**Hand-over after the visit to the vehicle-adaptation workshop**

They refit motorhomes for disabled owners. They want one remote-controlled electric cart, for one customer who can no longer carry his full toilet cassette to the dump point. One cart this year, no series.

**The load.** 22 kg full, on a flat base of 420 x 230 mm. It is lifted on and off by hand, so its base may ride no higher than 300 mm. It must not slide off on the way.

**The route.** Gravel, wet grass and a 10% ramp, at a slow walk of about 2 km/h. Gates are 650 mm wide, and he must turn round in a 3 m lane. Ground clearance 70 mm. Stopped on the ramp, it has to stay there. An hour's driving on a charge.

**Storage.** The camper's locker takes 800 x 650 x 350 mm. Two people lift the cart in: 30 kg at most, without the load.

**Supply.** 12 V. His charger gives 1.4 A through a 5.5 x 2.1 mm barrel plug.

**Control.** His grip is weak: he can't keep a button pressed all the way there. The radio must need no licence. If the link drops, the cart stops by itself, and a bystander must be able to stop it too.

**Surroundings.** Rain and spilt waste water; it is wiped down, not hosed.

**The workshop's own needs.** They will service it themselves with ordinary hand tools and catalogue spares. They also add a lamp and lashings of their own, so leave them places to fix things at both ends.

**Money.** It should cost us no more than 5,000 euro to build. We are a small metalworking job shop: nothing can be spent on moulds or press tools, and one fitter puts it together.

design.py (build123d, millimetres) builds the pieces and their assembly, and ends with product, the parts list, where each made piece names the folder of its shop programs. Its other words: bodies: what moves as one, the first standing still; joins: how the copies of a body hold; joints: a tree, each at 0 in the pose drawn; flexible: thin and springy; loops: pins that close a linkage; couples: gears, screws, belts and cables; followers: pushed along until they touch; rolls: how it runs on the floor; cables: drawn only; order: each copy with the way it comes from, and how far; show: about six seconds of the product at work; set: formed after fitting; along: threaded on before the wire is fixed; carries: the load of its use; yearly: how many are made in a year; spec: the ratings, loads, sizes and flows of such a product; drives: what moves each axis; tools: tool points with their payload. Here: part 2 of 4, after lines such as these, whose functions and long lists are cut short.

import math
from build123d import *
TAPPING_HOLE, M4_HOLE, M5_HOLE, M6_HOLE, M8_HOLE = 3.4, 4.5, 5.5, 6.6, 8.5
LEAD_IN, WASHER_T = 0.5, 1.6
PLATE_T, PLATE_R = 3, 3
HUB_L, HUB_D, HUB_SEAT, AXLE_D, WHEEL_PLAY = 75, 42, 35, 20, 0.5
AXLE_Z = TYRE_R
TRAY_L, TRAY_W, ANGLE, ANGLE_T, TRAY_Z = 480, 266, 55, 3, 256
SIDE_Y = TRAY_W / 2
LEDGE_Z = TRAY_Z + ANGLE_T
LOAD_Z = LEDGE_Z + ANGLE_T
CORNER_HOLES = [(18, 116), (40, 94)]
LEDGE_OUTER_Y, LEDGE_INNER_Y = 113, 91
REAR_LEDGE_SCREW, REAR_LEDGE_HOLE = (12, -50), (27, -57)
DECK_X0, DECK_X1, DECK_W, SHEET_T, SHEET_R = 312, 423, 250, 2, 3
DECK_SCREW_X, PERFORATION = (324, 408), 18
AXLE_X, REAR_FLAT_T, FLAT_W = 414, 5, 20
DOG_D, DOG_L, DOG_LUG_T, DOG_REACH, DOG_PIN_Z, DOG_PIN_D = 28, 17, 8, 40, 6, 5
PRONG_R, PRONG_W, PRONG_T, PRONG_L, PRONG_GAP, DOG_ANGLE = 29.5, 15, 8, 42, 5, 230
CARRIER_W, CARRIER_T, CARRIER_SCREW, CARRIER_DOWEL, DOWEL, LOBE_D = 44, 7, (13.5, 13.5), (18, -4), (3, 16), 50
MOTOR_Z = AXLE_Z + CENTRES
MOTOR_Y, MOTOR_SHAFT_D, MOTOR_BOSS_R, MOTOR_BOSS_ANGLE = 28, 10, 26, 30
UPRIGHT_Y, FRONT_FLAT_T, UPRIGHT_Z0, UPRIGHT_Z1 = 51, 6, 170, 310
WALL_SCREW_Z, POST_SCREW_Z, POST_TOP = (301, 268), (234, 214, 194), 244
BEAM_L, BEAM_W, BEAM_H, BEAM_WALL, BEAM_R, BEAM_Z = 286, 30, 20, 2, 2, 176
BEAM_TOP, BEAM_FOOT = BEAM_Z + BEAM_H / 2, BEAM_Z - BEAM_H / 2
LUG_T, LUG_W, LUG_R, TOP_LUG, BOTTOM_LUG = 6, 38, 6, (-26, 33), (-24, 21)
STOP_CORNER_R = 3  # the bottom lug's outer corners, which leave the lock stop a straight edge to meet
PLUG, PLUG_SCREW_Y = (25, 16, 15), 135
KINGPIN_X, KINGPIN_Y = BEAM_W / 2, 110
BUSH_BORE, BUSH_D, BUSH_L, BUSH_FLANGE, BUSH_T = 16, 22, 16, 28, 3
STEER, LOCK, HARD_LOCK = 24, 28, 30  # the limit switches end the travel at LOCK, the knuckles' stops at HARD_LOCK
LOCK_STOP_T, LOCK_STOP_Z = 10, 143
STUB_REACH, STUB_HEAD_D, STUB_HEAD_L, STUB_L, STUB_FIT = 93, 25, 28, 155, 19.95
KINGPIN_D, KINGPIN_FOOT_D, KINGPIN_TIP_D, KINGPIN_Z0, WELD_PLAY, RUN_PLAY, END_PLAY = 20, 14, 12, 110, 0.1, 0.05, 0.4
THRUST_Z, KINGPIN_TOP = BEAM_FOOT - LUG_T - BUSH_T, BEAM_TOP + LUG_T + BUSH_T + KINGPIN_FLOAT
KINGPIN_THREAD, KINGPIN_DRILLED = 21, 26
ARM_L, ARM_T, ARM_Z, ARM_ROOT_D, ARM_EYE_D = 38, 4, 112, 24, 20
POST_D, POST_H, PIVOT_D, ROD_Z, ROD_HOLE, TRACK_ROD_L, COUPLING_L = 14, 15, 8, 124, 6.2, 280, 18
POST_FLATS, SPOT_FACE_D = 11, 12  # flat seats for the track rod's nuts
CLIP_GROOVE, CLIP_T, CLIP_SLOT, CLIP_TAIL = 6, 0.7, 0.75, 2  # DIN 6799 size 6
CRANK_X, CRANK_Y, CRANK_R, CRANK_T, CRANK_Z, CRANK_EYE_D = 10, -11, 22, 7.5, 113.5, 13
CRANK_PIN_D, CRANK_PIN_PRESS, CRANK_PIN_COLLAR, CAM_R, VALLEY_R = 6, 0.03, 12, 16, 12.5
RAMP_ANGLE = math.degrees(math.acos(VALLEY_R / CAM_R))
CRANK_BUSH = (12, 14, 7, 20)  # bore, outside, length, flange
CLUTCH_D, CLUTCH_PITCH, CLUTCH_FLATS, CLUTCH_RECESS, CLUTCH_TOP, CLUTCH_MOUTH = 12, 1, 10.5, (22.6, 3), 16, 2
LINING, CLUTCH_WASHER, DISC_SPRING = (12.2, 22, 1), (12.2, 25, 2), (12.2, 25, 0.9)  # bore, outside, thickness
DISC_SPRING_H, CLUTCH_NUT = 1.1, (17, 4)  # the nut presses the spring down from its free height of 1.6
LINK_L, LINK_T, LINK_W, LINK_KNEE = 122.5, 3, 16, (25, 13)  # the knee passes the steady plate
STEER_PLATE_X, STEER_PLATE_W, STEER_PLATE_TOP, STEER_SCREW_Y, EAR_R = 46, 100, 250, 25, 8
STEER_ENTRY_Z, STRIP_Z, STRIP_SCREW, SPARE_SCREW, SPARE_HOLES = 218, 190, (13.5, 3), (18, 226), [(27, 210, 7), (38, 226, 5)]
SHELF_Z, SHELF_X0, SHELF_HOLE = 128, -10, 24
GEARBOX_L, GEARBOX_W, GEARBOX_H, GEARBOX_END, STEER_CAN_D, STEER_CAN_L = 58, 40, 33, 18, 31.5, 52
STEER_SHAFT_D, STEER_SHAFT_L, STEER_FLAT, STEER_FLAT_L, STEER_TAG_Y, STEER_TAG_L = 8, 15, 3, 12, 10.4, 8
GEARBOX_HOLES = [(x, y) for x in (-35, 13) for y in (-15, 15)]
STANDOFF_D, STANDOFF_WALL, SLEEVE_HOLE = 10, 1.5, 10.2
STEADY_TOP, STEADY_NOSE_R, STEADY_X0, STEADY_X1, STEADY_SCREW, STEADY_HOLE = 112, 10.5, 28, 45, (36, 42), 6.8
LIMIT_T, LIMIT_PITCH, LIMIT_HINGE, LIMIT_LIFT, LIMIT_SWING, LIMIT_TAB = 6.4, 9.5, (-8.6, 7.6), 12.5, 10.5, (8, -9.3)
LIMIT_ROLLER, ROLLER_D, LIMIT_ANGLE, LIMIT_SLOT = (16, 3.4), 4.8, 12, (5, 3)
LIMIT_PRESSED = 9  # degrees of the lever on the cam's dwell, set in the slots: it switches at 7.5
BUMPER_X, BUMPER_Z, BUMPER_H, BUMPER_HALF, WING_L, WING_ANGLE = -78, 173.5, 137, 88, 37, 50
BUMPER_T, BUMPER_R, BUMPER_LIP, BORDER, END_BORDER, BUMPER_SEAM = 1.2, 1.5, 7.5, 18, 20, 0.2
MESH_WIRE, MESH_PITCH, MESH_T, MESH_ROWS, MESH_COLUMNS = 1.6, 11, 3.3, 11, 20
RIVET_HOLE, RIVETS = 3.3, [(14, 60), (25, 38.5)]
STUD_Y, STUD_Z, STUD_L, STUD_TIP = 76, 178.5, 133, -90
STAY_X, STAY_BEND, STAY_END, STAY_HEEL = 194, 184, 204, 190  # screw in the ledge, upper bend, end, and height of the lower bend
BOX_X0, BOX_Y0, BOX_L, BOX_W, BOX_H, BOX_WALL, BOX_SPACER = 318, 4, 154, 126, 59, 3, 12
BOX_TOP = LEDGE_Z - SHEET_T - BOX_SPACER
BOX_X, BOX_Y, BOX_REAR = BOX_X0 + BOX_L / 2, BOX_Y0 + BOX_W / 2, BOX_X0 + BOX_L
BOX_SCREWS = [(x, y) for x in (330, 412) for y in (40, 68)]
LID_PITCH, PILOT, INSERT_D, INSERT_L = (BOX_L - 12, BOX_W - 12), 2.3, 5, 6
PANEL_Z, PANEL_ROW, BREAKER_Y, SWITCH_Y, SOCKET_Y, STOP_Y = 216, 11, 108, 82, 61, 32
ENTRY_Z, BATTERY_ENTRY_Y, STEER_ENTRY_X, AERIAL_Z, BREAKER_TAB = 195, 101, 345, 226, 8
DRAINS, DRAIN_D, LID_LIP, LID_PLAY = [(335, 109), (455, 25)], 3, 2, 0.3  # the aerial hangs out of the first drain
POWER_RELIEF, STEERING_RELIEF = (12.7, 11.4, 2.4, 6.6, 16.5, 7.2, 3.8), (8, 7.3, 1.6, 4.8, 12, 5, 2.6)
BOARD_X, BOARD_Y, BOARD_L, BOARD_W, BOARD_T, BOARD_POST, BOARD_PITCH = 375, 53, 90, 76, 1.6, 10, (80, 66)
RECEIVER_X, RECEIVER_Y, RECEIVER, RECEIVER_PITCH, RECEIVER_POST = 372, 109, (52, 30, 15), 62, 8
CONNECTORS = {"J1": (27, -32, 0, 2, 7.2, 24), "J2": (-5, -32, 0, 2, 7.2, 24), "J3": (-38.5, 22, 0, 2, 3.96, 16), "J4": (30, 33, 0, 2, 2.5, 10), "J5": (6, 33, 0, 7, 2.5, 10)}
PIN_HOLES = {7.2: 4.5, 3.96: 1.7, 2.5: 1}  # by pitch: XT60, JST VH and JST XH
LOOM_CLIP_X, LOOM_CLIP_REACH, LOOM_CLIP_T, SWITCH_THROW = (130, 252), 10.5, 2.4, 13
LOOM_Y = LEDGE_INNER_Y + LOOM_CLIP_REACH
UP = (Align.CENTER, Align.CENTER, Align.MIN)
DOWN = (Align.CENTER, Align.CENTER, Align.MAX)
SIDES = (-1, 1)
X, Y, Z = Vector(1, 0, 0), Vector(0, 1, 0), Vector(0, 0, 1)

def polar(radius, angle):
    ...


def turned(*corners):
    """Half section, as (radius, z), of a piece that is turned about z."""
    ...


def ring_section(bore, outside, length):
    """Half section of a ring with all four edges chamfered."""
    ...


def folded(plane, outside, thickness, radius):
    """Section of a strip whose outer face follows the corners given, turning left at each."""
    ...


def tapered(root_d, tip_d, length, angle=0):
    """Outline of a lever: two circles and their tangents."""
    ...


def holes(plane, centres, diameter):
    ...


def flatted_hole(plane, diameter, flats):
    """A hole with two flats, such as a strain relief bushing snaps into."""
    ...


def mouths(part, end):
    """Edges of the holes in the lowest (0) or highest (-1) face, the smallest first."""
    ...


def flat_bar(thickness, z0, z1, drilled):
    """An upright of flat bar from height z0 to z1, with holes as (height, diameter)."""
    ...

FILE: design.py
def make_wheel_bearing():  # cage, steel rollers and end caps as one sleeve
    with BuildPart() as part:
        revolve(ring_section(AXLE_D + 0.1, HUB_SEAT, HUB_L), axis=Axis.Z)
    return part.part


# ---------------------------------------------------------------- front beam and steering

def make_front_upright():
    return flat_bar(FRONT_FLAT_T, UPRIGHT_Z0, UPRIGHT_Z1, [(z, M6_HOLE) for z in WALL_SCREW_Z + POST_SCREW_Z])


def make_beam_post():
    return flat_bar(FRONT_FLAT_T, BEAM_TOP, POST_TOP, [(z, M6_HOLE) for z in POST_SCREW_Z])


def make_front_beam():
    with BuildPart() as part:
        with BuildSketch(Plane.XZ):
            RectangleRounded(BEAM_W, BEAM_H, BEAM_R)
            Rectangle(BEAM_W - 2 * BEAM_WALL, BEAM_H - 2 * BEAM_WALL, mode=Mode.SUBTRACT)
        extrude(amount=BEAM_L / 2, both=True)
        extrude(holes(Plane.XY, [(0, s * KINGPIN_Y) for s in SIDES], BUSH_D + 1), amount=BEAM_H, both=True, mode=Mode.SUBTRACT)
        through = [(s * y, z - BEAM_Z) for s in SIDES for y, z in ((STUD_Y, STUD_Z), (STEER_SCREW_Y, BEAM_Z))]
        extrude(holes(Plane.YZ, through + [(s * PLUG_SCREW_Y, 0) for s in SIDES], M6_HOLE), amount=-BEAM_W, mode=Mode.SUBTRACT)
        extrude(holes(Plane.YZ, through, SLEEVE_HOLE), amount=BEAM_W, mode=Mode.SUBTRACT)  # sleeves pass the rear wall, so no bolt crushes the tube
    return part.part


def lug(ends, outer_r):
    with BuildPart() as part:
        with BuildSketch() as outline:
            with Locations((0, sum(ends) / 2)):
                Rectangle(LUG_W, ends[1] - ends[0])
            fillet(outline.vertices().group_by(Axis.Y)[0], LUG_R)
            fillet(outline.vertices().group_by(Axis.Y)[-1], outer_r)
            Circle(BUSH_D / 2, mode=Mode.SUBTRACT)
        extrude(amount=LUG_T)
        with Locations((0, 0, LUG_T)):
            Cone(BUSH_D / 2, BUSH_D / 2 + LEAD_IN, LEAD_IN, align=DOWN, mode=Mode.SUBTRACT)
    return part.part


def make_top_lug():
    return lug(TOP_LUG, LUG_R)


def make_bottom_lug():
    return lug(BOTTOM_LUG, STOP_CORNER_R)


def make_beam_plug():
    with BuildPart() as part:
        Box(*PLUG)
        extrude(holes(Plane.YZ, [(0, 0)], 6), amount=PLUG[0], both=True, mode=Mode.SUBTRACT)  # M6
    return part.part


def make_kingpin():
    """Its origin lies on the stub axle's line."""
    tip, foot, journal, c = (KINGPIN_TIP_D - WELD_PLAY) / 2, (KINGPIN_FOOT_D - WELD_PLAY) / 2, (BUSH_BORE - RUN_PLAY) / 2, LEAD_IN
    z0, arm, thrust, top = (z - AXLE_Z for z in (KINGPIN_Z0, ARM_Z + ARM_T, THRUST_Z, KINGPIN_TOP))
    tapped, drilled = top - KINGPIN_THREAD, top - KINGPIN_DRILLED
    with BuildPart() as part:
        revolve(turned((0, z0), (tip - c, z0), (tip, z0 + c), (tip, arm), (foot, arm), (foot, STUB_HEAD_D / 2), (KINGPIN_D / 2, STUB_HEAD_D / 2),
                       (KINGPIN_D / 2, thrust), (journal, thrust), (journal, top - c), (journal - c, top), (0, top)), axis=Axis.Z)
        revolve(turned((0, top), (5, top), (5, tapped), (4.25, tapped), (4.25, drilled), (0, drilled - 2.55)), axis=Axis.Z, mode=Mode.SUBTRACT)  # M10
    return part.part


def make_stub_axle():
    """Along z, from the kingpin's line outward."""
    head, end, r, c = STUB_HEAD_D / 2, STUB_HEAD_L / 2, STUB_FIT / 2, 1
    with BuildPart() as part:
        revolve(turned((0, -end), (head - c, -end), (head, c - end), (head, end), (r, end + head - r), (r, STUB_L - c), (r - c, STUB_L), (0, STUB_L)), axis=Axis.Z)
        extrude(holes(Plane.XZ, [(0, 0)], KINGPIN_FOOT_D), amount=STUB_HEAD_D, both=True, mode=Mode.SUBTRACT)
    return part.part


def make_steering_arm():
    with BuildPart() as part:
        with BuildSketch():
            add(tapered(ARM_ROOT_D, ARM_EYE_D, ARM_L, 180))
            Circle(KINGPIN_TIP_D / 2, mode=Mode.SUBTRACT)
            with Locations((-ARM_L, 0)):
                Circle(PIVOT_D / 2, mode=Mode.SUBTRACT)
        extrude(amount=ARM_T)
        chamfer(mouths(part, -1), LEAD_IN)
    return part.part


def make_lock_stop():
    """Welded behind the kingpin, its origin on the stub axle's line and y up; at either lock its finger meets the rear edge of the bottom lug."""
    lock = math.radians(HARD_LOCK)
    root, reach = KINGPIN_D / 2, (LUG_W + LOCK_STOP_T * math.sin(lock)) / 2 / math.cos(lock)
    foot, shoulder, tip = (z - AXLE_Z for z in (LOCK_STOP_Z, THRUST_Z - 0.5, BEAM_FOOT - 1))
    with BuildPart() as part:
        with BuildSketch() as outline:
            Polygon((root, foot), (reach + LOCK_STOP_T, foot), (reach + LOCK_STOP_T, tip), (reach, tip), (reach, shoulder), (root, shoulder), align=None)
            fillet(outline.vertices().sort_by_distance((reach, shoulder, 0))[0], 2)
            fillet(outline.vertices().group_by(Axis.X)[-1], 4)
        extrude(amount=LOCK_STOP_T)
    return part.part


def pivot_corners(grip):
    """Half section of a pivot that hangs from z = 0, through a grip, to its E-clip."""
    r, groove = (PIVOT_D - RUN_PLAY) / 2, -grip - END_PLAY
    end = groove - CLIP_SLOT - CLIP_TAIL
    return [(0, end), (r - LEAD_IN, end), (r, end + LEAD_IN), (r, groove - CLIP_SLOT), (CLIP_GROOVE / 2, groove - CLIP_SLOT), (CLIP_GROOVE / 2, groove), (r, groove), (r, 0)]


def swivel_post(grip):
    r, rod = POST_D / 2, [(0, ROD_Z - ARM_Z - ARM_T)]
    with BuildPart() as part:
        revolve(turned(*pivot_corners(grip), (r, 0), (r, POST_H - LEAD_IN), (r - LEAD_IN, POST_H), (0, POST_H)), axis=Axis.Z)
        extrude(holes(Plane.XZ, rod, ROD_HOLE), amount=POST_D, both=True, mode=Mode.SUBTRACT)
        for s in SIDES:
            extrude(holes(Plane.XZ.offset(s * POST_FLATS / 2), rod, SPOT_FACE_D), amount=s * r, mode=Mode.SUBTRACT)
    return part.part


def make_left_swivel_post():
    return swivel_post(ARM_T)


def make_right_swivel_post():
    return swivel_post(ARM_T + END_PLAY + LINK_T)


def make_crank_pin():
    shoulder, collar, r = CRANK_Z - ARM_Z, CRANK_PIN_COLLAR / 2, (CRANK_PIN_D + CRANK_PIN_PRESS) / 2
    top = shoulder + CRANK_T - 1
    with BuildPart() as part:
        revolve(turned(*pivot_corners(END_PLAY + LINK_T), (collar, 0), (collar, shoulder), (r, shoulder), (r, top - LEAD_IN), (r - LEAD_IN, top), (0, top)), axis=Axis.Z)
    return part.part


def make_steering_crank():
    """It lies between the clutch's linings. Its cam, with a valley for the two limit switches, stays true to the wheels when the clutch slips."""
    corners = [-way * LIMIT_ANGLE - crank_angle(way * LOCK) for way in SIDES]
    with BuildPart() as part:
        with BuildSketch():
            add(tapered(2 * CAM_R, CRANK_EYE_D, CRANK_R, 180))
            with BuildLine():
                valley = ThreePointArc(*(polar(VALLEY_R, a) for a in (corners[0] - RAMP_ANGLE, 0, corners[1] + RAMP_ANGLE)))
                Polyline(valley @ 0, polar(CAM_R, corners[0]), (2 * CAM_R, CAM_R), (2 * CAM_R, -CAM_R), polar(CAM_R, corners[1]), valley @ 1)
            make_face(mode=Mode.SUBTRACT)
        extrude(amount=CRANK_T)
        Cylinder(CLUTCH_RECESS[0] / 2, CLUTCH_RECESS[1], align=UP, mode=Mode.SUBTRACT)
        Cylinder(CLUTCH_D / 2, CRANK_T, align=UP, mode=Mode.SUBTRACT)
        chamfer(mouths(part, -1), LEAD_IN)
        with Locations((-CRANK_R, 0)):
            Cylinder(CRANK_PIN_D / 2, CRANK_T, align=UP, mode=Mode.SUBTRACT)
            Cone(CRANK_PIN_D / 2 + LEAD_IN, CRANK_PIN_D / 2, LEAD_IN, align=UP, mode=Mode.SUBTRACT)
    return part.part


def make_clutch_hub():
    """It shares the crank's origin. Its bore fits the flatted motor shaft, and its journal carries the link's force past that shaft."""
    journal, stem, flange, c = (CRANK_BUSH[0] - RUN_PLAY) / 2, (CLUTCH_D - RUN_PLAY) / 2, LINING[1] / 2, LEAD_IN
    bore, foot, face = STEER_SHAFT_D / 2, -CRANK_BUSH[2], CLUTCH_RECESS[1] - LINING[2]
    with BuildPart() as part:
        revolve(turned((0, foot), (journal - c, foot), (journal, foot + c), (journal, -END_PLAY), (flange, -END_PLAY), (flange, face), (stem, face),
                       (stem, CLUTCH_TOP - c), (stem - c, CLUTCH_TOP), (0, CLUTCH_TOP)), axis=Axis.Z)  # M12 x 1 at the top
        with Locations(*[(s * (CLUTCH_FLATS + CLUTCH_D) / 2, 0, CRANK_T + LINING[2] / 2) for s in SIDES]):
            Box(CLUTCH_D, CLUTCH_D, CLUTCH_TOP, align=UP, mode=Mode.SUBTRACT)
        with BuildSketch():
            Circle(bore)
            with Locations((0, -STEER_FLAT)):
                Rectangle(STEER_SHAFT_D, STEER_SHAFT_D, align=(Align.CENTER, Align.MAX), mode=Mode.SUBTRACT)
        extrude(amount=CLUTCH_TOP, both=True, mode=Mode.SUBTRACT)
        mouth = turned((0, CLUTCH_TOP), (bore + c, CLUTCH_TOP), (bore, CLUTCH_TOP - c), (bore, CLUTCH_TOP - CLUTCH_MOUTH), (0, CLUTCH_TOP - CLUTCH_MOUTH - 0.6 * bore))
        revolve(mouth, axis=Axis.Z, mode=Mode.SUBTRACT)  # round where the shaft's flat ends
    return part.part


def make_clutch_washer():
    """The hub's flats turn it, so that a slip can't undo the nut."""
    bore, outside, thickness = CLUTCH_WASHER
    with BuildPart() as part:
        Cylinder(outside / 2, thickness, align=UP)
        extrude(flatted_hole(Plane.XY, bore, CLUTCH_FLATS + bore - CLUTCH_D), amount=thickness, mode=Mode.SUBTRACT)
    return part.part


def make_disc_spring():  # DIN 2093, as fitted
    bore, outside, thickness = DISC_SPRING
    with BuildPart() as part:
        revolve(turned((outside / 2, 0), (outside / 2, thickness), (bore / 2, DISC_SPRING_H), (bore / 2, DISC_SPRING_H - thickness)), axis=Axis.Z)
    return part.part


def make_drag_link():
    with BuildPart() as part:
        with BuildSketch():
            with BuildLine(mode=Mode.PRIVATE) as spine:
                FilletPolyline((0, 0), LINK_KNEE, (LINK_L, 0), radius=30)
            SlotArc(spine.wire(), LINK_W)
            with Locations((0, 0), (LINK_L, 0)):
                Circle(PIVOT_D / 2, mode=Mode.SUBTRACT)
        extrude(amount=LINK_T)
        chamfer(mouths(part, -1), LEAD_IN)
    return part.part


def post_at(side, steer):
    """Where a swivel post stands, seen from above."""
    return Vector(KINGPIN_X, side * KINGPIN_Y) + polar(ARM_L, 180 + steer)


def crank_angle(steer):
    """The crank's angle from straight ahead that steers the wheels so far."""
    span = post_at(1, steer) - Vector(CRANK_X, CRANK_Y)
    corner = math.acos((CRANK_R ** 2 + span.length ** 2 - LINK_L ** 2) / (2 * CRANK_R * span.length))
    return math.degrees(math.atan2(span.Y, span.X) + corner) - 180


def roller_at(pressed):
    """The middle of a limit switch's roller, with the lever pressed by so many degrees."""
    return Vector(LIMIT_HINGE) + Vector(LIMIT_ROLLER).rotate(Axis.Z, LIMIT_LIFT - pressed)


def limit_place(way):
    """The limit switch that the crank's cam presses at the left (1) or right (-1) lock."""
    angle = -way * LIMIT_ANGLE
    roller = Vector(CRANK_X, CRANK_Y, STEADY_TOP + LIMIT_T * (way < 0)) + polar(CAM_R + ROLLER_D / 2, angle)
    return Plane(origin=roller, x_dir=polar(1, angle + way * 90), z_dir=(0, 0, way)).location * Pos(-roller_at(LIMIT_PRESSED))


STEER_MOTOR_PLACE = Plane(origin=(CRANK_X, CRANK_Y, SHELF_Z + PLATE_T), x_dir=(0, -1, 0), z_dir=(0, 0, -1)).location
STEER_MOTOR_SCREWS = [tuple((STEER_MOTOR_PLACE * Pos(*hole)).position)[:2] for hole in GEARBOX_HOLES]
LIMIT_SCREWS = [tuple((limit_place(way) * Pos(s * LIMIT_PITCH / 2, 0)).position)[:2] for way in SIDES for s in SIDES]
STANDOFFS_LONG = [(s * UPRIGHT_Y, POST_SCREW_Z[2]) for s in SIDES]
STANDOFFS_BEAM = [(s * STEER_SCREW_Y, BEAM_Z) for s in SIDES]
STEADY_SCREWS = [(STEADY_SCREW[0], s * STEADY_SCREW[1]) for s in SIDES]


def make_steering_bracket():
    """Its origin lies at the heel of the bend."""
    heel, high = STEER_PLATE_X + PLATE_T, STEER_PLATE_TOP - SHELF_Z
    entry = Plane.YZ.shift_origin((0, 0, STEER_ENTRY_Z - SHELF_Z))
    drilled = [(y, z, M6_HOLE) for y, z in STANDOFFS_LONG + STANDOFFS_BEAM]
    drilled += [(s * y, z, d) for s in SIDES for y, z, d in SPARE_HOLES + [(*SPARE_SCREW, M6_HOLE), (STRIP_SCREW[0], STRIP_Z + STRIP_SCREW[1], 3)]]
    with BuildPart() as part:
        extrude(folded(Plane.XZ, [(SHELF_X0 - heel, 0), (0, 0), (0, high)], PLATE_T, PLATE_R), amount=STEER_PLATE_W / 2, both=True)
        fillet(part.edges().filter_by(Axis.X).group_by(Axis.Z)[-1] + part.edges().filter_by(Axis.Z).group_by(Axis.X)[0], EAR_R)
        extrude(holes(Plane.YZ, [(y, z - SHELF_Z) for y, z in STANDOFFS_LONG], 2 * EAR_R), amount=-PLATE_T)
        with BuildSketch(Plane.YZ):
            for y, z, diameter in drilled:
                with Locations((y, z - SHELF_Z)):
                    Circle(diameter / 2)
        extrude(amount=-PLATE_T, mode=Mode.SUBTRACT)
        extrude(flatted_hole(entry, *STEERING_RELIEF[:2]), amount=-PLATE_T, mode=Mode.SUBTRACT)
        extrude(holes(entry, [(0, 0)], SPOT_FACE_D), amount=STEERING_RELIEF[2] - PLATE_T, mode=Mode.SUBTRACT)
        for centres, diameter in (([(CRANK_X, CRANK_Y)], SHELF_HOLE), (STEER_MOTOR_SCREWS, M4_HOLE), (STEADY_SCREWS, STEADY_HOLE)):
            extrude(holes(Plane.XY, [(x - heel, y) for x, y in centres], diameter), amount=PLATE_T, mode=Mode.SUBTRACT)
    return part.part


def make_steady_plate():
    """Its origin lies on the crank's axis; it finds its place on the journal before its two screws are tightened."""
    axis, nose = Vector(CRANK_X, CRANK_Y), STEADY_NOSE_R * math.sqrt(2)
    x0, x1 = STEADY_X0 - CRANK_X, STEADY_X1 - CRANK_X
    left, right = (s * STEER_PLATE_W / 2 - CRANK_Y for s in SIDES)
    with BuildPart() as part:
        with BuildSketch() as outline:
            Polygon((-nose, 0), (-left - nose, left), (x1, left), (x1, right), (x0, right), (x0, x0 + nose), align=None)
            fillet(outline.vertices().sort_by(Axis.X)[1:], 5)
            fillet(outline.vertices().sort_by(Axis.X)[0], STEADY_NOSE_R)
            Circle(CRANK_BUSH[1] / 2, mode=Mode.SUBTRACT)
            with Locations(*[Vector(screw) - axis for screw in STEADY_SCREWS]):
                Circle(STEADY_HOLE / 2, mode=Mode.SUBTRACT)
            for screw in LIMIT_SCREWS:
                with Locations(Vector(screw) - axis):
                    SlotOverall(*LIMIT_SLOT, rotation=math.copysign(LIMIT_ANGLE, screw[1] - CRANK_Y), mode=Mode.SUBTRACT)
        extrude(amount=PLATE_T)
        with Locations((0, 0, PLATE_T)):
            Cone(CRANK_BUSH[1] / 2, CRANK_BUSH[1] / 2 + LEAD_IN, LEAD_IN, align=DOWN, mode=Mode.SUBTRACT)
    return part.part


def sleeve(bore, outside, length):
    with BuildPart() as part:
        with BuildSketch():
            Circle(outside / 2)
            Circle(bore / 2, mode=Mode.SUBTRACT)
        extrude(amount=length)
    return part.part


def standoff(length):
    return sleeve(STANDOFF_D - 2 * STANDOFF_WALL, STANDOFF_D, length)


def make_long_standoff():
    return standoff(STEER_PLATE_X - FRONT_FLAT_T)


def make_beam_standoff():
    return standoff(STEER_PLATE_X - BEAM_WALL)


def make_short_standoff():
    return standoff(SHELF_Z - STEADY_TOP)


def make_stud_sleeve():
    return standoff(BEAM_W - BEAM_WALL)


STEER_CAN_END = GEARBOX_END - GEARBOX_L - STEER_CAN_L


def make_steering_gearbox():
    with BuildPart() as part:
        with Locations((GEARBOX_END - GEARBOX_L / 2, 0)):
            Box(GEARBOX_L, GEARBOX_W, GEARBOX_H, align=DOWN)
        fillet(part.edges().filter_by(Axis.Z), 3)
        Cylinder(6.5, 1, align=UP)
        Cylinder(STEER_SHAFT_D / 2 + 0.05, 2 * GEARBOX_H, mode=Mode.SUBTRACT)
        with Locations(*GEARBOX_HOLES):
            Cylinder(2, 6, align=DOWN, mode=Mode.SUBTRACT)
    return part.part


def make_steering_motor_can():
    with BuildPart() as part:
        extrude(holes(Plane.YZ.offset(STEER_CAN_END), [(0, -GEARBOX_H / 2)], STEER_CAN_D), amount=STEER_CAN_L)
        fillet(part.edges().group_by(Axis.X)[0], 1.5)
        extrude(holes(Plane.YZ.offset(STEER_CAN_END), [(0, -GEARBOX_H / 2)], 12.6), amount=-2.4)  # rear bearing
    return part.part


def make_steering_motor_tags():
    with BuildPart() as part:
        with Locations(*[(STEER_CAN_END - STEER_TAG_L / 2, s * STEER_TAG_Y, -GEARBOX_H / 2) for s in SIDES]):
            Box(STEER_TAG_L, 0.5, 2.8)
    return part.part


def make_steering_motor_shaft():
    with BuildPart() as part:
        with Locations((0, 0, STEER_SHAFT_L)):
            Cylinder(STEER_SHAFT_D / 2, STEER_SHAFT_L + GEARBOX_H, align=DOWN)
        chamfer(part.edges().filter_by(GeomType.CIRCLE), 0.4)
        with Locations((STEER_FLAT, 0, STEER_SHAFT_L)):
            Box(STEER_SHAFT_D, STEER_SHAFT_D, STEER_FLAT_L, align=(Align.MIN, Align.CENTER, Align.MAX), mode=Mode.SUBTRACT)
    return part.part


def make_limit_switch_case():
    with BuildPart() as part:
        with Locations((0, 2.2)):
            Box(19.8, 10.2, LIMIT_T, align=UP)
        chamfer(part.edges().filter_by(Axis.Z), 0.4)
        with GridLocations(LIMIT_PITCH, 0, 2, 1):
            Cylinder(2.35 / 2, LIMIT_T, align=UP, mode=Mode.SUBTRACT)
        with Locations((-2.5, 5.9, LIMIT_T / 2)):
            Box(2.9, 2.8, 2.1, mode=Mode.SUBTRACT)  # the plunger's guide
        with Locations((*LIMIT_HINGE, LIMIT_T / 2)):
            Cylinder(0.65, 3.8, mode=Mode.SUBTRACT)
    return part.part


def make_limit_switch_lever():
    with BuildPart() as part:
        with Locations(Location((*LIMIT_HINGE, LIMIT_T / 2), (0, 0, LIMIT_LIFT))):
            Cylinder(0.6, 3.6)
            Box(LIMIT_ROLLER[0], 0.3, 3.6, align=(Align.MIN, Align.CENTER, Align.CENTER))
            with Locations(*[(LIMIT_ROLLER[0], 2, s * 1.65) for s in SIDES]):
                Box(2, 4.3, 0.3)  # ears
            with Locations(LIMIT_ROLLER):
                Cylinder(ROLLER_D / 2, 3)
                Cylinder(0.6, 4)
        extrude(holes(Plane.XZ.offset(-6.3), [(-2.5, LIMIT_T / 2)], 2), amount=-2.55)  # plunger
    return part.part


def make_limit_switch_terminals():
    with BuildPart() as part:
        with Locations(*[(x, LIMIT_TAB[1], LIMIT_T / 2) for x in (-LIMIT_TAB[0], 0.8, LIMIT_TAB[0])]):
            Box(0.5, 6.4, 3.2, align=(Align.CENTER, Align.MIN, Align.CENTER))
    return part.part


def make_limit_nut_bar():
    with BuildPart() as part:
        with BuildSketch():
            RectangleRounded(LIMIT_PITCH + 7, 6, 1)
            with GridLocations(LIMIT_PITCH, 0, 2, 1):
                Circle(1, mode=Mode.SUBTRACT)  # M2
        extrude(amount=PLATE_T)
    return part.part


def make_limit_diode():
    """Its leads are bent to lie on the COM and NC terminals of a limit switch."""
    reach = LIMIT_TAB[0] - 0.85
    with BuildPart() as part:
        with BuildLine(Plane.XZ) as leads:
            FilletPolyline((-reach, 1.5), (-reach, -5.5), (reach, -5.5), (reach, 1.5), radius=1.5)
        sweep(holes(Plane.XY.offset(1.5), [(-reach, 0)], 1.2), path=leads.line)
        extrude(holes(Plane.YZ, [(0, -5.5)], 5.2), amount=4.5, both=True)
    return part.part


def make_terminal_block():
    with BuildPart() as part:
        Box(34, 19, 2.5, align=UP)
        Box(19, 19, 13, align=UP)
        extrude(holes(Plane.XZ, [(s * 5, 7) for s in SIDES], 5.4), amount=10, both=True, mode=Mode.SUBTRACT)
        extrude(holes(Plane.XY, [(s * STRIP_SCREW[0], STRIP_SCREW[1]) for s in SIDES], 3.2), amount=2.5, mode=Mode.SUBTRACT)
        with Locations((0, 0, 7)):
            with GridLocations(10, 9.6, 2, 2):
                Cylinder(2.2, 6, align=UP, mode=Mode.SUBTRACT)
    return part.part


def make_terminal_clamps():
    with BuildPart() as part:
        extrude(holes(Plane.XZ, [(s * 5, 7) for s in SIDES], 5.4), amount=8, both=True)
        with Locations((0, 0, 7)):
            with GridLocations(10, 9.6, 2, 2):
                Cylinder(2.1, 5, align=UP)
        extrude(holes(Plane.XZ, [(s * 5, 7) for s in SIDES], 3.5), amount=8, both=True, mode=Mode.SUBTRACT)
    return part.part


# ---------------------------------------------------------------- bumper, about the middle of its face

def on_wing(side, along, depth):
    """A point of a wing: so far along it from the frame's corner, and so deep behind its face."""
    point = Vector(0, BUMPER_HALF) + polar(along, 90 - WING_ANGLE) + polar(depth, -WING_ANGLE)
    return Vector(point.X, side * point.Y)


def bumper_corner(side, depth):
    return Vector(depth, side * (BUMPER_HALF - depth * math.tan(math.radians(WING_ANGLE / 2))))


def rivet_planes():
    return [Plane(origin=on_wing(s, along, 0) + Z * t * z, z_dir=polar(-1, -s * WING_ANGLE)) for s in SIDES for along, z in RIVETS for t in SIDES]


def rivet_holes():
    with BuildSketch(*rivet_planes(), mode=Mode.PRIVATE) as circles:
        Circle(RIVET_HOLE / 2)
    return circles.sketch


def make_bumper_rail():
    """The upper bar of the frame, with both wings; its edges are folded back over the cut ends of the mesh."""
    top, foot, notch, root = BUMPER_H / 2, BUMPER_H / 2 - BORDER, 4, BUMPER_T + BUMPER_R + 1
    face = [on_wing(1, WING_L - root, 0), bumper_corner(1, 0), bumper_corner(-1, 0), on_wing(-1, WING_L - root, 0)]
    runs = [(Vector(0, notch - BUMPER_HALF), Vector(0, BUMPER_HALF - notch), X)]
    runs += [(on_wing(s, notch, 0), on_wing(s, WING_L - root, 0), polar(1, -s * WING_ANGLE)) for s in SIDES]
    lips = [(a + Z * top, b - a, back, -Z) for a, b, back in runs]
    lips += [(on_wing(s, WING_L, 0) + Z * foot, Z * (BORDER - root), polar(1, -s * WING_ANGLE), polar(-1, s * (90 - WING_ANGLE))) for s in SIDES]
    with BuildPart() as part:
        extrude(folded(Plane.XY.offset(foot), face, BUMPER_T, BUMPER_R), amount=BORDER - root, dir=Z)
        for start, run, back, inward in lips:
            plane = Plane(origin=start, x_dir=inward, z_dir=inward.cross(back))
            extrude(folded(plane, [(0, BUMPER_LIP), (0, 0), (root, 0)], BUMPER_T, BUMPER_R), amount=run.length, dir=run.normalized())
        extrude(rivet_holes(), amount=-BUMPER_T, mode=Mode.SUBTRACT)
    return part.part


def make_bumper_stile():  # a piece of its own between the rails
    with BuildPart() as part:
        face = [on_wing(1, WING_L, BUMPER_LIP), on_wing(1, WING_L, 0), on_wing(1, WING_L - END_BORDER, 0)]
        extrude(folded(Plane.XY, face, BUMPER_T, BUMPER_R), amount=BUMPER_H / 2 - BORDER - BUMPER_SEAM, both=True)
        extrude(rivet_holes(), amount=-BUMPER_T, mode=Mode.SUBTRACT)
    return part.part

def make_bumper_backing():
    """One half of the frame behind the mesh."""
    depth, window = BUMPER_T + MESH_T, WING_L - END_BORDER
    with BuildPart() as part:
        face = [on_wing(1, WING_L - 5.5, depth), bumper_corner(1, depth), (depth, BUMPER_SEAM)]
        extrude(folded(Plane.XY, face, BUMPER_T, BUMPER_R), amount=BUMPER_H / 2 - 2.5, both=True)
        with BuildSketch():
            Polygon(on_wing(1, window, BUMPER_LIP), on_wing(1, window, 0), bumper_corner(1, 0), (0, 0), (BUMPER_LIP, 0), align=None)
        extrude(amount=BUMPER_H / 2 - BORDER, both=True, mode=Mode.SUBTRACT)
        extrude(rivet_holes(), amount=-BUMPER_LIP, mode=Mode.SUBTRACT)
    return part.part


def stay(side):
    """It braces the front beam against the tray. Its origin lies on the beam's rear wall, on the bumper's stud."""
    bend, screw, end = (x - BEAM_W for x in (STAY_BEND, STAY_X, STAY_END))
    heel, top, shift = STAY_HEEL - STUD_Z, LEDGE_Z - STUD_Z, LEDGE_INNER_Y - STUD_Y
    corners = [(0, -10), (20, -10), (bend, 2), (end, 2), (end, shift + 6), (bend, shift + 6), (20, 7), (0, 7)]  # clear of the top lug and the loom
    with BuildPart() as part:
        extrude(folded(Plane.XZ, [(end, top), (bend, top), (0, heel), (0, -8)], PLATE_T, PLATE_R), amount=2 * shift, both=True)
        with BuildSketch(Plane.XY.offset(-top)) as outline:
            Polygon(*[(x, side * y) for x, y in corners], align=None)
            fillet(outline.vertices().group_by(Axis.X)[-1], 5)
        extrude(amount=3 * top, dir=Z, mode=Mode.INTERSECT)
        extrude(holes(Plane.YZ, [(0, 0)], M6_HOLE), amount=PLATE_T, mode=Mode.SUBTRACT)
        extrude(holes(Plane.XY.offset(top), [(screw, side * shift)], M4_HOLE), amount=-PLATE_T, mode=Mode.SUBTRACT)
    return part.part


def make_left_stay():
    return stay(-1)


def make_right_stay():
    return stay(1)


def make_bumper_mesh():
    middle, crimp = BUMPER_T + MESH_T / 2, (MESH_T - MESH_WIRE) / 2
    corner = bumper_corner(1, middle).Y
    columns = [(k - (MESH_COLUMNS - 1) / 2) * MESH_PITCH for k in range(MESH_COLUMNS)]
    rows = [(k - (MESH_ROWS - 1) / 2) * MESH_PITCH for k in range(MESH_ROWS)]

    def knot(across, z, weave):
        """Where a wire passes before or behind another, and the way that the mesh runs there."""
        side, depth = math.copysign(1, across), middle + crimp * (-1) ** weave
        if abs(across) < corner:
            return Vector(depth, across, z), Vector(0, 1)
        return on_wing(side, abs(across) - 2 * corner + BUMPER_HALF, depth) + Vector(0, 0, z), polar(1, 90 - side * WING_ANGLE)

    wires = []
    for i, z in enumerate(rows):
        knots = [knot(u, z, i + j) for j, u in enumerate(columns)] + [(bumper_corner(s, middle - 0.3) + Z * z, Y) for s in SIDES]
        wires.append(sorted(knots, key=lambda k: k[0].Y))
    for j, u in enumerate(columns):
        wires.append([(knot(u, z, i + j + 1)[0], Z) for i, z in enumerate(rows)])
    strands, tail = [], 8
    for knots in wires:
        knots = [(knots[0][0] - knots[0][1] * tail, knots[0][1]), *knots, (knots[-1][0] + knots[-1][1] * tail, knots[-1][1])]
        with BuildPart() as strand:
            with BuildLine() as path:
                Polyline(*[p for p, _ in knots])
            sweep(holes(Plane(origin=knots[0][0], z_dir=knots[0][1]), [(0, 0)], MESH_WIRE), path=path.line, transition=Transition.RIGHT)
        strands += strand.solids()
    return Part(strands)


# ---------------------------------------------------------------- control box

def in_box(x, y):
    return x - BOX_X, y - BOX_Y


BOARD_SCREWS = [(BOARD_X + s * BOARD_PITCH[0] / 2, BOARD_Y + t * BOARD_PITCH[1] / 2) for s in SIDES for t in SIDES]
RECEIVER_SCREWS = [(RECEIVER_X + s * RECEIVER_PITCH / 2, RECEIVER_Y) for s in SIDES]


ENTRIES = [(Plane(origin=(BOX_X0, BATTERY_ENTRY_Y, ENTRY_Z), x_dir=Y, z_dir=-X), POWER_RELIEF),
           (Plane(origin=(BOARD_X, BOX_Y0, ENTRY_Z), x_dir=X, z_dir=-Y), POWER_RELIEF),
           (Plane(origin=(STEER_ENTRY_X, BOX_Y0, ENTRY_Z), x_dir=X, z_dir=-Y), STEERING_RELIEF)]


def box_inside(plane, inset):
    """The room between the box's walls and corner posts, made smaller by the inset."""
    with BuildSketch(plane, mode=Mode.PRIVATE) as room:
        Rectangle(BOX_L - 2 * (BOX_WALL + inset), BOX_W - 2 * (BOX_WALL + inset))
        with GridLocations(*LID_PITCH, 2, 2):
            Circle(4.5 + inset, mode=Mode.SUBTRACT)
    return room.sketch


def make_control_box():
    """Its origin lies in the middle of the roof. No hole goes through the roof and the lid is underneath, so that what is spilt runs off."""
    with BuildPart() as part:
        with BuildSketch():
            RectangleRounded(BOX_L, BOX_W, 6)
        extrude(amount=-BOX_H)
        extrude(box_inside(Plane.XY.offset(-BOX_WALL), 0), amount=-BOX_H, mode=Mode.SUBTRACT)
        for screws, high in ((BOARD_SCREWS, BOARD_POST), (RECEIVER_SCREWS, RECEIVER_POST)):
            with Locations(*[(*in_box(x, y), -BOX_WALL) for x, y in screws]):
                Cylinder(3.5, high, align=DOWN)
            with Locations(*[(*in_box(x, y), -BOX_WALL - high) for x, y in screws]):
                Cylinder(PILOT / 2, 9, align=UP, mode=Mode.SUBTRACT)
        with Locations((0, 0, -BOX_H)):
            with GridLocations(*LID_PITCH, 2, 2):
                Cylinder(PILOT / 2, 9, align=UP, mode=Mode.SUBTRACT)
        with Locations(*[(*in_box(x, y), -BOX_WALL) for x, y in BOX_SCREWS]):  # bosses for the brass inserts
            Cylinder(5.5, INSERT_L, align=DOWN)
        extrude(holes(Plane.XY, [in_box(x, y) for x, y in BOX_SCREWS], INSERT_D), amount=-INSERT_L - 1, mode=Mode.SUBTRACT)
        rear, panel = Plane.YZ.offset(BOX_L / 2), PANEL_Z - BOX_TOP
        fittings = [(BREAKER_Y, 0), (SWITCH_Y, 0), (SOCKET_Y, PANEL_ROW), (SOCKET_Y, -PANEL_ROW)]
        extrude(holes(rear, [(y - BOX_Y, panel + rise) for y, rise in fittings], 12.4), amount=-BOX_WALL, mode=Mode.SUBTRACT)
        extrude(holes(rear, [(STOP_Y - BOX_Y, panel)], 16.4), amount=-BOX_WALL, mode=Mode.SUBTRACT)
        for entry, relief in ENTRIES:  # the wall is thinned from inside to what each bushing grips
            face = Plane(Pos(-BOX_X, -BOX_Y, -BOX_TOP) * entry.location)
            extrude(flatted_hole(face, *relief[:2]), amount=-BOX_WALL, mode=Mode.SUBTRACT)
            extrude(holes(face.offset(-BOX_WALL), [(0, 0)], relief[0] + 3), amount=BOX_WALL - relief[2], mode=Mode.SUBTRACT)
    return part.part


def make_control_box_lid():
    with BuildPart() as part:
        with BuildSketch():
            RectangleRounded(BOX_L, BOX_W, 6)
            with GridLocations(*LID_PITCH, 2, 2):
                Circle(TAPPING_HOLE / 2, mode=Mode.SUBTRACT)
            with Locations(*[in_box(x, y) for x, y in DRAINS]):
                Circle(DRAIN_D / 2, mode=Mode.SUBTRACT)
        extrude(amount=BOX_WALL)
        for inset, mode in ((LID_PLAY, Mode.ADD), (LID_PLAY + LID_LIP, Mode.SUBTRACT)):  # a lip all round keeps splashes out
            extrude(box_inside(Plane.XY.offset(BOX_WALL), inset), amount=LID_LIP, mode=mode)
    return part.part


def make_relay_board():
    with BuildPart() as part:
        with BuildSketch():
            Rectangle(BOARD_L, BOARD_W)
            with GridLocations(*BOARD_PITCH, 2, 2):
                Circle(3.2 / 2, mode=Mode.SUBTRACT)
            for x, y, angle, poles, pitch, _ in CONNECTORS.values():
                with Locations(Location((x, y), angle)):
                    with GridLocations(pitch, 0, poles, 1):
                        Circle(PIN_HOLES[pitch] / 2, mode=Mode.SUBTRACT)
        extrude(amount=BOARD_T)
    return part.part


def connector(reference, length, width):  # a keyed socket and its plug as one block
    with BuildPart() as part:
        Box(length, width, CONNECTORS[reference][-1], align=UP)
        chamfer(part.edges().filter_by(Axis.Z).group_by(Axis.X)[-1], 0.8)
    return part.part


def make_power_plug():
    return connector("J1", 15.7, 8.1)


def make_motor_plug():
    return connector("J2", 15.7, 8.1)


def make_branch_plug():
    return connector("J3", 8.3, 7.5)


def make_stop_plug():
    return connector("J4", 7.4, 5)


def make_signal_plug():
    return connector("J5", 19.9, 5)


def make_radio_receiver():
    with BuildPart() as part:
        Box(*RECEIVER, align=UP)
        fillet(part.edges().filter_by(Axis.Z), 3)
        with BuildSketch():
            SlotCenterToCenter(RECEIVER_PITCH, 10)
            with GridLocations(RECEIVER_PITCH, 0, 2, 1):
                Circle(3.2 / 2, mode=Mode.SUBTRACT)
        extrude(amount=2)
    return part.part


def make_overload_breaker():
    with BuildPart() as part:
        Box(29, 14.5, 25, align=DOWN)
        chamfer(part.edges().group_by(Axis.Z)[0], 1)
        Cylinder(6, 10, align=UP)
        Cylinder(4, 16, align=UP)  # reset button
        fillet(part.edges().group_by(Axis.Z)[-1], 2)
        with Locations(*[(s * BREAKER_TAB, 0, -25) for s in SIDES]):
            Box(0.8, 6.3, 8, align=DOWN)
    return part.part


def make_charging_fuse_holder():
    with BuildPart() as part:
        Cylinder(7.5, 3, align=UP)
        Cylinder(6, 12, align=UP)  # cap
        Cylinder(6, 12, align=DOWN)
        Cylinder(5.2, 29, align=DOWN)
        with Locations(*[(0, s * 3.5, -29) for s in SIDES]):
            Box(4.8, 0.8, 7, align=DOWN)
    return part.part


def make_main_switch():
    with BuildPart() as part:
        Box(29, 17.5, 20, align=DOWN)
        chamfer(part.edges().group_by(Axis.Z)[0], 1)
        Cylinder(6, 12, align=UP)
        with Locations((0, 0, 3)):
            Cylinder(4.35, 12, align=UP, mode=Mode.SUBTRACT)
        with Locations((0, 0, -20)):
            with GridLocations(9.5, 0, 3, 1):
                Box(0.8, 6.3, 8, align=DOWN)
    return part.part


def make_main_switch_lever():
    with BuildPart() as part:
        Sphere(4.3)
        Cone(1.8, 2.4, 14, align=UP)
        with Locations((0, 0, 14)):
            Sphere(2.5)
    return part.part


def make_charging_socket():
    with BuildPart() as part:
        Cylinder(6, 14, align=DOWN)
        Cylinder(6.9, 2, align=UP)
        with Locations((0, 0, -8)):
            Cylinder(6.3 / 2, 10, align=UP, mode=Mode.SUBTRACT)  # takes a 5.5 x 2.1 barrel plug
            Cylinder(1, 9, align=UP)
        with Locations(*[(s * 3, 0, -14) for s in SIDES]):
            Box(0.4, 2.2, 4.5, align=DOWN)
    return part.part


def make_socket_cap():
    with BuildPart() as part:
        revolve(turned((0, 5), (8, 5), (8, 2), (6.3 / 2, 2), (6.3 / 2, -2), (1.5, -2), (1.5, 2), (0, 2)), axis=Axis.Z)
        fillet(part.edges().group_by(Axis.Z)[-1], 1)
    return part.part


def make_stop_button_body():
    with BuildPart() as part:
        Cylinder(10, 5, align=UP)
        fillet(part.edges().group_by(Axis.Z)[-1], 1.2)
        Cylinder(8, 9.5, align=DOWN)
        Cylinder(6.7, 5, align=UP, mode=Mode.SUBTRACT)
    return part.part


def make_stop_button_head():
    with BuildPart() as part:
        with Locations((0, 0, 13)):
            Cylinder(15, 14, align=UP)
        fillet(part.edges().group_by(Axis.Z)[-1], 7)
        with Locations((0, 0, 4.2)):
            Cylinder(6.55, 10, align=UP)
    return part.part


def make_stop_button_contacts():
    with BuildPart() as part:
        with Locations((0, 0, -9.5)):
            Box(18, 18, 18.5, align=DOWN)
        fillet(part.edges().filter_by(Axis.Z), 2)
        with Locations(*[(0, s * 4.4, -28) for s in SIDES]):
            Box(0.5, 2.8, 6, align=DOWN)
    return part.part


def make_strain_relief(relief):
    """Two hinged halves close on the twin lead and snap into the wall."""
    hole, flats, panel, head, length, wide, high = relief
    tail = length - head
    with BuildPart() as part:
        Cylinder(hole / 2 - 0.1, panel + 0.1, align=DOWN)
        with Locations((0, 0, -tail)):
            Cone(hole / 2 - 0.9, hole / 2 + 0.5, tail - panel - 0.1, align=UP)  # barb
        Box(2 * hole, flats - 0.2, 2 * length, mode=Mode.INTERSECT)
        with BuildSketch():
            Circle(hole / 2 + 1.5)
            Rectangle(2 * hole, flats + 2.4, mode=Mode.INTERSECT)
        extrude(amount=head)
        fillet(part.faces().sort_by(Axis.Z)[-1].edges(), 0.8)
        for shift, start, run in ((0, -tail, length), (0.5, -tail, 0.4 * tail), (-0.5, -0.35 * tail, 0.4 * tail), (0.5, 0.4 * head, 0.4 * tail)):
            with BuildSketch(Plane.XY.offset(start)):  # the cord's way, with the ridges that grip it
                with Locations((0, shift)):
                    RectangleRounded(wide, high, high / 2 - 0.01)
            extrude(amount=run, mode=Mode.SUBTRACT)
        Box(2 * hole, 0.3, tail, align=DOWN, mode=Mode.SUBTRACT)
        Box(hole + 3, 0.3, head, align=(Align.MAX, Align.CENTER, Align.MIN), mode=Mode.SUBTRACT)
    return part.part


def make_loom_clip():
    with BuildPart() as part:
        with BuildSketch(Plane.XZ):
            Rectangle(LOOM_CLIP_REACH + 5, LOOM_CLIP_T, align=Align.MIN)
            with Locations((0, 3.7)):
                Circle(3.7)
                Circle(2.5, mode=Mode.SUBTRACT)
        extrude(amount=5, both=True)
        extrude(holes(Plane.XY, [(LOOM_CLIP_REACH, 0)], 4.4), amount=3, mode=Mode.SUBTRACT)
    return part.part


def make_ring_terminal():
    with BuildPart() as part:
        with BuildSketch():
            Circle(6)
            Rectangle(11, 3.4, align=(Align.MIN, Align.CENTER))
            Circle(3.2, mode=Mode.SUBTRACT)
        extrude(amount=0.8)
        with BuildSketch(Plane.YZ.offset(10.2)):
            with Locations((0, 2)):
                Circle(2.45)
                Circle(1.6, mode=Mode.SUBTRACT)
        extrude(amount=11.3)
    return part.part


# ---------------------------------------------------------------- standard parts

FLATS = {4: 7, 5: 8, 6: 10, 8: 13, 10: 16}
NUT_H = {4: 3.2, 5: 4.7, 6: 5.2, 8: 6.8}


def hexagon(flats, height):
    with BuildPart() as part:
        with BuildSketch():
            RegularPolygon(flats / 2, 6, major_radius=False)
        extrude(amount=height)
        r, c = flats / 2 - 0.05, 0.08 * flats
        revolve(turned((0, 0), (r, 0), (r + 0.1 * flats, c), (r + 0.1 * flats, height - c), (r, height), (0, height)), axis=Axis.Z, mode=Mode.INTERSECT)
    return part.part


def shank(d, length):
    c = min(0.12 * d, 0.6)
    return turned((0, 0), (d / 2, 0), (d / 2, c - length), (d / 2 - c, -length), (0, -length))


def make_hex_bolt(d, length):  # ISO 4017
    with BuildPart() as part:
        add(hexagon(FLATS[d], {6: 4, 8: 5.3, 10: 6.4}[d]))
        revolve(shank(d, length), axis=Axis.Z)
    return part.part


def make_button_screw(d, length):  # ISO 7380
    head, high, key = {4: (7.6, 2.2, 2.5), 5: (9.5, 2.75, 3), 6: (10.5, 3.3, 4)}[d]
    with BuildPart() as part:
        with BuildSketch(Plane.XZ):
            with BuildLine():
                Polyline((0.2 * head, high), (0, high), (0, 0), (head / 2, 0), (head / 2, 0.15 * high))
                ThreePointArc((head / 2, 0.15 * high), (0.38 * head, 0.66 * high), (0.2 * head, high))
            make_face()
        revolve(axis=Axis.Z)
        revolve(shank(d, length), axis=Axis.Z)
        with BuildSketch(Plane.XY.offset(high)):
            RegularPolygon(key / 2, 6, major_radius=False)
        extrude(amount=-0.6 * high, mode=Mode.SUBTRACT)
    return part.part


def socket_screw(head, d, length, key, key_depth):
    """head: its half section."""
    with BuildPart() as part:
        revolve(head, axis=Axis.Z)
        revolve(shank(d, length), axis=Axis.Z)
        with BuildSketch(part.faces().sort_by(Axis.Z)[-1]):
            RegularPolygon(key / 2, 6, major_radius=False)
        extrude(amount=-key_depth, mode=Mode.SUBTRACT)
    return part.part


def make_countersunk_screw():  # ISO 10642 M4 x 12
    return socket_screw(turned((0, 0), (4.48, 0), (0, -4.48)), 4, 12, 2.5, 1.8)


def make_cap_screw():  # ISO 4762 M8 x 40
    return socket_screw(turned((0, 0), (6.5, 0), (6.5, 7.2), (5.8, 8), (0, 8)), 8, 40, 6, 4.4)


def make_thumb_screw():  # DIN 464 M4 x 8
    with BuildPart() as part:
        revolve(turned((0, 0), (4, 0), (4, 6), (7.6, 6), (8, 6.4), (8, 9.1), (7.6, 9.5), (0, 9.5)), axis=Axis.Z)
        revolve(shank(4, 8), axis=Axis.Z)
        with Locations((0, 0, 6)), PolarLocations(8, 46):
            Box(0.6, 0.6, 3.5, rotation=(0, 0, 45), align=UP, mode=Mode.SUBTRACT)  # knurl
    return part.part


def make_pan_screw(d, length, head, high):  # ISO 7045, and tapping screws
    with BuildPart() as part:
        Cylinder(head / 2, high, align=UP)
        fillet(part.edges().group_by(Axis.Z)[-1], 0.5 * high)
        with Locations((0, 0, high)):
            Box(0.5 * head, 0.12 * head, high, mode=Mode.SUBTRACT)
            Box(0.12 * head, 0.5 * head, high, mode=Mode.SUBTRACT)
        revolve(shank(d, length), axis=Axis.Z)
    return part.part


def make_set_screw(d, length):  # ISO 4026
    with BuildPart() as part:
        revolve(shank(d, length), axis=Axis.Z)
        with BuildSketch():
            RegularPolygon(d / 4, 6, major_radius=False)
        extrude(amount=-0.39 * length, mode=Mode.SUBTRACT)
    return part.part


def make_threaded_rod(d, length):
    with BuildPart() as part:
        revolve(shank(d, length), axis=Axis.Z)
    return part.part


def make_nut(d, flats=None, height=None):  # ISO 4032, unless other sizes are given
    with BuildPart() as part:
        add(hexagon(flats or FLATS[d], height or NUT_H[d]))
        Cylinder(d / 2, 20, align=UP, mode=Mode.SUBTRACT)
    return part.part


def make_lock_nut(d):  # ISO 10511
    with BuildPart() as part:
        add(hexagon(FLATS[d], NUT_H[d]))
        with Locations((0, 0, NUT_H[d])):
            Cone(0.47 * FLATS[d], 0.4 * FLATS[d], {4: 1.8, 5: 1.5, 6: 1.8, 8: 2.4}[d], align=UP)
        Cylinder(d / 2, 20, align=UP, mode=Mode.SUBTRACT)
    return part.part


def make_dome_nut():  # DIN 1587 M6
    with BuildPart() as part:
        Cylinder(4.75, 12, align=UP)
        fillet(part.edges().group_by(Axis.Z)[-1], 4.5)
        add(hexagon(FLATS[6], 4.8))
        Cylinder(3, 7.2, align=UP, mode=Mode.SUBTRACT)
    return part.part


def make_e_clip():  # DIN 6799
    with BuildPart() as part:
        with BuildSketch():
            Circle(6)
            Circle(CLIP_GROOVE / 2, mode=Mode.SUBTRACT)
            Rectangle(8, 5.1, align=(Align.MIN, Align.CENTER), mode=Mode.SUBTRACT)
        extrude(amount=CLIP_T)
    return part.part


def make_key(width, length):  # DIN 6885 A
    with BuildPart() as part:
        with BuildSketch():
            SlotOverall(length, width)
        extrude(amount=width)
        chamfer(part.edges().group_by(Axis.Z)[0] + part.edges().group_by(Axis.Z)[-1], 0.25)
    return part.part


def make_spring_pin():  # ISO 8752
    with BuildPart() as part:
        Cylinder(DOG_PIN_D / 2, DOG_D, align=DOWN)
        chamfer(part.edges().filter_by(GeomType.CIRCLE), 0.5)
        Cylinder(DOG_PIN_D / 2 - 1, DOG_D, align=DOWN, mode=Mode.SUBTRACT)
        Box(0.6, DOG_PIN_D, DOG_D, align=(Align.CENTER, Align.MAX, Align.MAX), mode=Mode.SUBTRACT)
    return part.part


def make_kingpin_bush():
    r, R, c, end = BUSH_BORE / 2, BUSH_D / 2, 0.4, BUSH_T - BUSH_L
    with BuildPart() as part:
        revolve(turned((r + c, end), (R - c, end), (R, end + c), (R, 0), (BUSH_FLANGE / 2, 0), (BUSH_FLANGE / 2, BUSH_T), (r + c, BUSH_T), (r, BUSH_T - c), (r, end + c)), axis=Axis.Z)
    return part.part


def make_crank_bush():
    bore, outside, length, flange = CRANK_BUSH
    r, R = bore / 2, outside / 2
    wall, end = R - r, R - r - length
    with BuildPart() as part:
        revolve(turned((r, end), (R - 0.2, end), (R, end + 0.6), (R, 0), (flange / 2, 0), (flange / 2, wall), (r, wall)), axis=Axis.Z)
        fillet(mouths(part, -1), 0.9 * wall)
        Box(0.2, flange, 3 * length, align=(Align.CENTER, Align.MAX, Align.CENTER), mode=Mode.SUBTRACT)  # joint of the rolled strip
    return part.part


def make_washer(bore, outside, thickness):  # ISO 7089 and ISO 7093
    return sleeve(bore, outside, thickness)


def make_inner_ring(bearing):
    bore, split, _, width = bearing
    return sleeve(bore, split, width)


def make_outer_ring(bearing):  # with its balls and seals
    _, split, outside, width = bearing
    return sleeve(split + 0.6, outside, width)


def make_box_spacer():
    return sleeve(4.3, 8, BOX_SPACER)


def make_insert(length):
    with BuildPart() as part:
        Cylinder(INSERT_D / 2, length, align=DOWN)
        Cylinder(2, length, align=DOWN, mode=Mode.SUBTRACT)
    return part.part


def make_dowel():  # ISO 2338
    with BuildPart() as part:
        Cylinder(DOWEL[0] / 2, DOWEL[1], align=UP)
        chamfer(part.edges().filter_by(GeomType.CIRCLE), 0.3)
    return part.part


def make_stop_button_nut():
    return sleeve(16, 20, 4)


def make_blind_rivet():
    grip = 2 * BUMPER_T + MESH_T
    with BuildPart() as part:
        revolve(turned((1, 1.3), (2.4, 1), (3.35, 0.45), (3.35, 0), (1.6, 0), (1.6, -grip), (2.3, -grip), (2.3, -grip - 2), (1.5, -grip - 3.2),
                       (0, -grip - 3.2), (0, -1), (1, -1)), axis=Axis.Z)
    return part.part


# ---------------------------------------------------------------- where the copies stand, and the order in which they go in

PLACES, JOINS = {}, []


def aim(point, way, across=None):
    """A place whose z points that way."""
    return Plane(origin=point, z_dir=way, x_dir=across).location


def crosswise(side, x, y, z):
    """A place on one side of the cart, its z pointing outward and its y up."""
    return aim((x, side * y, z), Y * side, X * -side)


def behind(places, depth):
    return [place * Location((0, 0, -depth), (180, 0, 0)) for place in places]


def ahead(places, height):
    return [place * Pos(0, 0, height) for place in places]


def triple(vector):
    return [round(v, 4) + 0.0 for v in vector]


def put(name, *places):
    """Notes where more copies of a piece stand, and gives their names."""
    known = PLACES.setdefault(name, [])
    known += places
    return [f"{name}-{k + 1}" for k in range(len(known) - len(places), len(known))]


def step(copies, way, travel):
    return [{"put": copies, "from": triple(way), "travel": travel}]


def group(name, steps, way, travel):
    return [{"group": name, "steps": [{"put": steps[0]["put"]}, *steps[1:]]}] + step(["@" + name], way, travel)


def fit(name, places, travel):
    """Copies that each come in along their own axis."""
    ways = {}
    for copy, place in zip(put(name, *places), places):
        ways.setdefault(tuple(triple(place.z_axis.direction)), []).append(copy)
    return [step(copies, way, travel)[0] for way, copies in ways.items()]


def bolt(screw, nut, heads, grip, travel=0):
    length = int(screw.split("x")[-1])
    return fit(screw, heads, travel or length + 1) + fit(nut, behind(heads, grip), length - grip + 1)


def unit(names, place):
    """The parts of a bought unit, which share one origin."""
    return [put(name, place)[0] for name in names]


def members(steps):
    return [c for s in steps for c in (members(s["steps"]) if "group" in s else s["put"]) if not c.startswith("@")]


def join(kind, base, copies):
    JOINS.extend([copy, base, kind] for copy in copies)


def build_tray():
    steps = [{"put": put("Front rail", Location((0, 0, TRAY_Z), -90))}]
    steps += step(put("Left rail", Pos(TRAY_L / 2, -SIDE_Y, LEDGE_Z)) + put("Right rail", Location((TRAY_L / 2, SIDE_Y, LEDGE_Z), 180)), Z, 60)
    steps += step(put("Rear rail", Location((TRAY_L, 0, TRAY_Z), 90)), X, 60)
    corners = [Pos(x, s * y, LOAD_Z) for corner, y in CORNER_HOLES for x in (corner, TRAY_L - corner) for s in SIDES]
    steps += bolt("Countersunk screw M4x12", "Lock nut M4", corners, 2 * ANGLE_T)
    steps += bolt("Button screw M5x12", "Lock nut M5", [Pos(TRAY_L - REAR_LEDGE_SCREW[0], REAR_LEDGE_SCREW[1], LEDGE_Z)], ANGLE_T)  # it holds nothing
    steps += step(put("Deck", Pos((DECK_X0 + DECK_X1) / 2, 0, LEDGE_Z - SHEET_T)), -Z, 30)
    steps += bolt("Countersunk screw M4x12", "Lock nut M4", [Pos(x, s * LEDGE_OUTER_Y, LOAD_Z) for x in DECK_SCREW_X for s in SIDES], ANGLE_T + SHEET_T)
    steps += fit("Loom clip", [aim((x, -LOOM_Y, LEDGE_Z), -Z, Y) for x in LOOM_CLIP_X], 20)
    return steps + bolt("Countersunk screw M4x12", "Lock nut M4", [Pos(x, -LEDGE_INNER_Y, LOAD_Z) for x in LOOM_CLIP_X], ANGLE_T + LOOM_CLIP_T)


def on_panel(y, depth=0, rise=0):
    return aim((BOX_REAR - depth, y, PANEL_Z + rise), X, Z)


BOARD_PLACE = aim((BOARD_X, BOARD_Y, BOX_TOP - BOX_WALL - BOARD_POST), -Z, X)
RECEIVER_PLACE = aim((RECEIVER_X, RECEIVER_Y, BOX_TOP - BOX_WALL - RECEIVER_POST), -Z, X)
SWITCH_PIVOT = on_panel(SWITCH_Y, BOX_WALL) * Pos(0, 0, 7.8)


def build_controls():
    screws = [Pos(x, y, LEDGE_Z) for x, y in BOX_SCREWS]
    box = step(put("Control box", Pos(BOX_X, BOX_Y, BOX_TOP)), -Z, 0)
    entries = [entry.location for entry, _ in ENTRIES]
    box += fit("Power bushing", entries[:2], 12) + fit("Steering bushing", entries[2:], 12)
    join("snap", "Control box-1", members(box[1:]))
    fuse, socket = on_panel(SOCKET_Y, rise=PANEL_ROW), on_panel(SOCKET_Y, rise=-PANEL_ROW)
    box += fit("Charging fuse holder", [fuse], 40) + step(unit(["Charging socket", "Socket cap"], socket), X, 20)
    box += step(put("Overload breaker", on_panel(BREAKER_Y, BOX_WALL)), -X, 20)
    box += step(put("Main switch", on_panel(SWITCH_Y, BOX_WALL)) + put("Main switch lever", SWITCH_PIVOT * Rot(0, SWITCH_THROW, 0)), -X, 32)
    box += fit("Panel nut", behind([fuse, socket], BOX_WALL) + [on_panel(BREAKER_Y), on_panel(SWITCH_Y)], 35)
    box += step(unit(["Stop button body", "Stop button head"], on_panel(STOP_Y)), X, 12)
    box += fit("Stop button nut", behind([on_panel(STOP_Y)], BOX_WALL), 8) + step(put("Stop button contacts", on_panel(STOP_Y)), -X, 10)
    inserts = fit("Box insert", ahead(screws, BOX_TOP - LEDGE_Z), 10)
    join("press", "Control box-1", members(inserts))  # knurled, and melted into blind holes
    board = fit("Relay board", [BOARD_PLACE], 0)
    for name, (x, y, angle, *_) in zip(("Power plug", "Motor plug", "Branch plug", "Stop plug", "Signal plug"), CONNECTORS.values()):
        board += fit(name, [BOARD_PLACE * Location((x, y, BOARD_T), angle)], 10)
    join("solder", "Relay board-1", members(board[1:]))  # only the sockets are soldered, the plugs pull out
    box += inserts + group("board", board, -Z, BOX_H) + fit("Radio receiver", [RECEIVER_PLACE], BOX_H)
    seats = [aim((x, y, BOARD_PLACE.position.Z - BOARD_T), -Z) for x, y in BOARD_SCREWS] + [aim((x, y, RECEIVER_PLACE.position.Z - 2), -Z) for x, y in RECEIVER_SCREWS]
    box += fit("Tapping screw", seats, BOX_H)
    lid = Pos(BOX_X, BOX_Y, BOX_TOP - BOX_H - BOX_WALL)
    box += step(put("Control box lid", lid), -Z, 10) + fit("Tapping screw", behind([lid * corner for corner in GridLocations(*LID_PITCH, 2, 2)], 0), 12)
    spacers = step(put("Box spacer", *behind(screws, SHEET_T)), -X, BOX_L)
    return group("control box", box, X, BOX_L + 20) + spacers + fit("Button screw M4x20", screws, 21)


MOTOR_PLACE = crosswise(-1, AXLE_X, MOTOR_Y, MOTOR_Z)
AXLE_PLACE = crosswise(-1, AXLE_X, 0, AXLE_Z) * Rot(0, 0, DOG_ANGLE)
AXLE_ENDS = [AXLE_PLACE, AXLE_PLACE * Rot(180, 0, 0)]
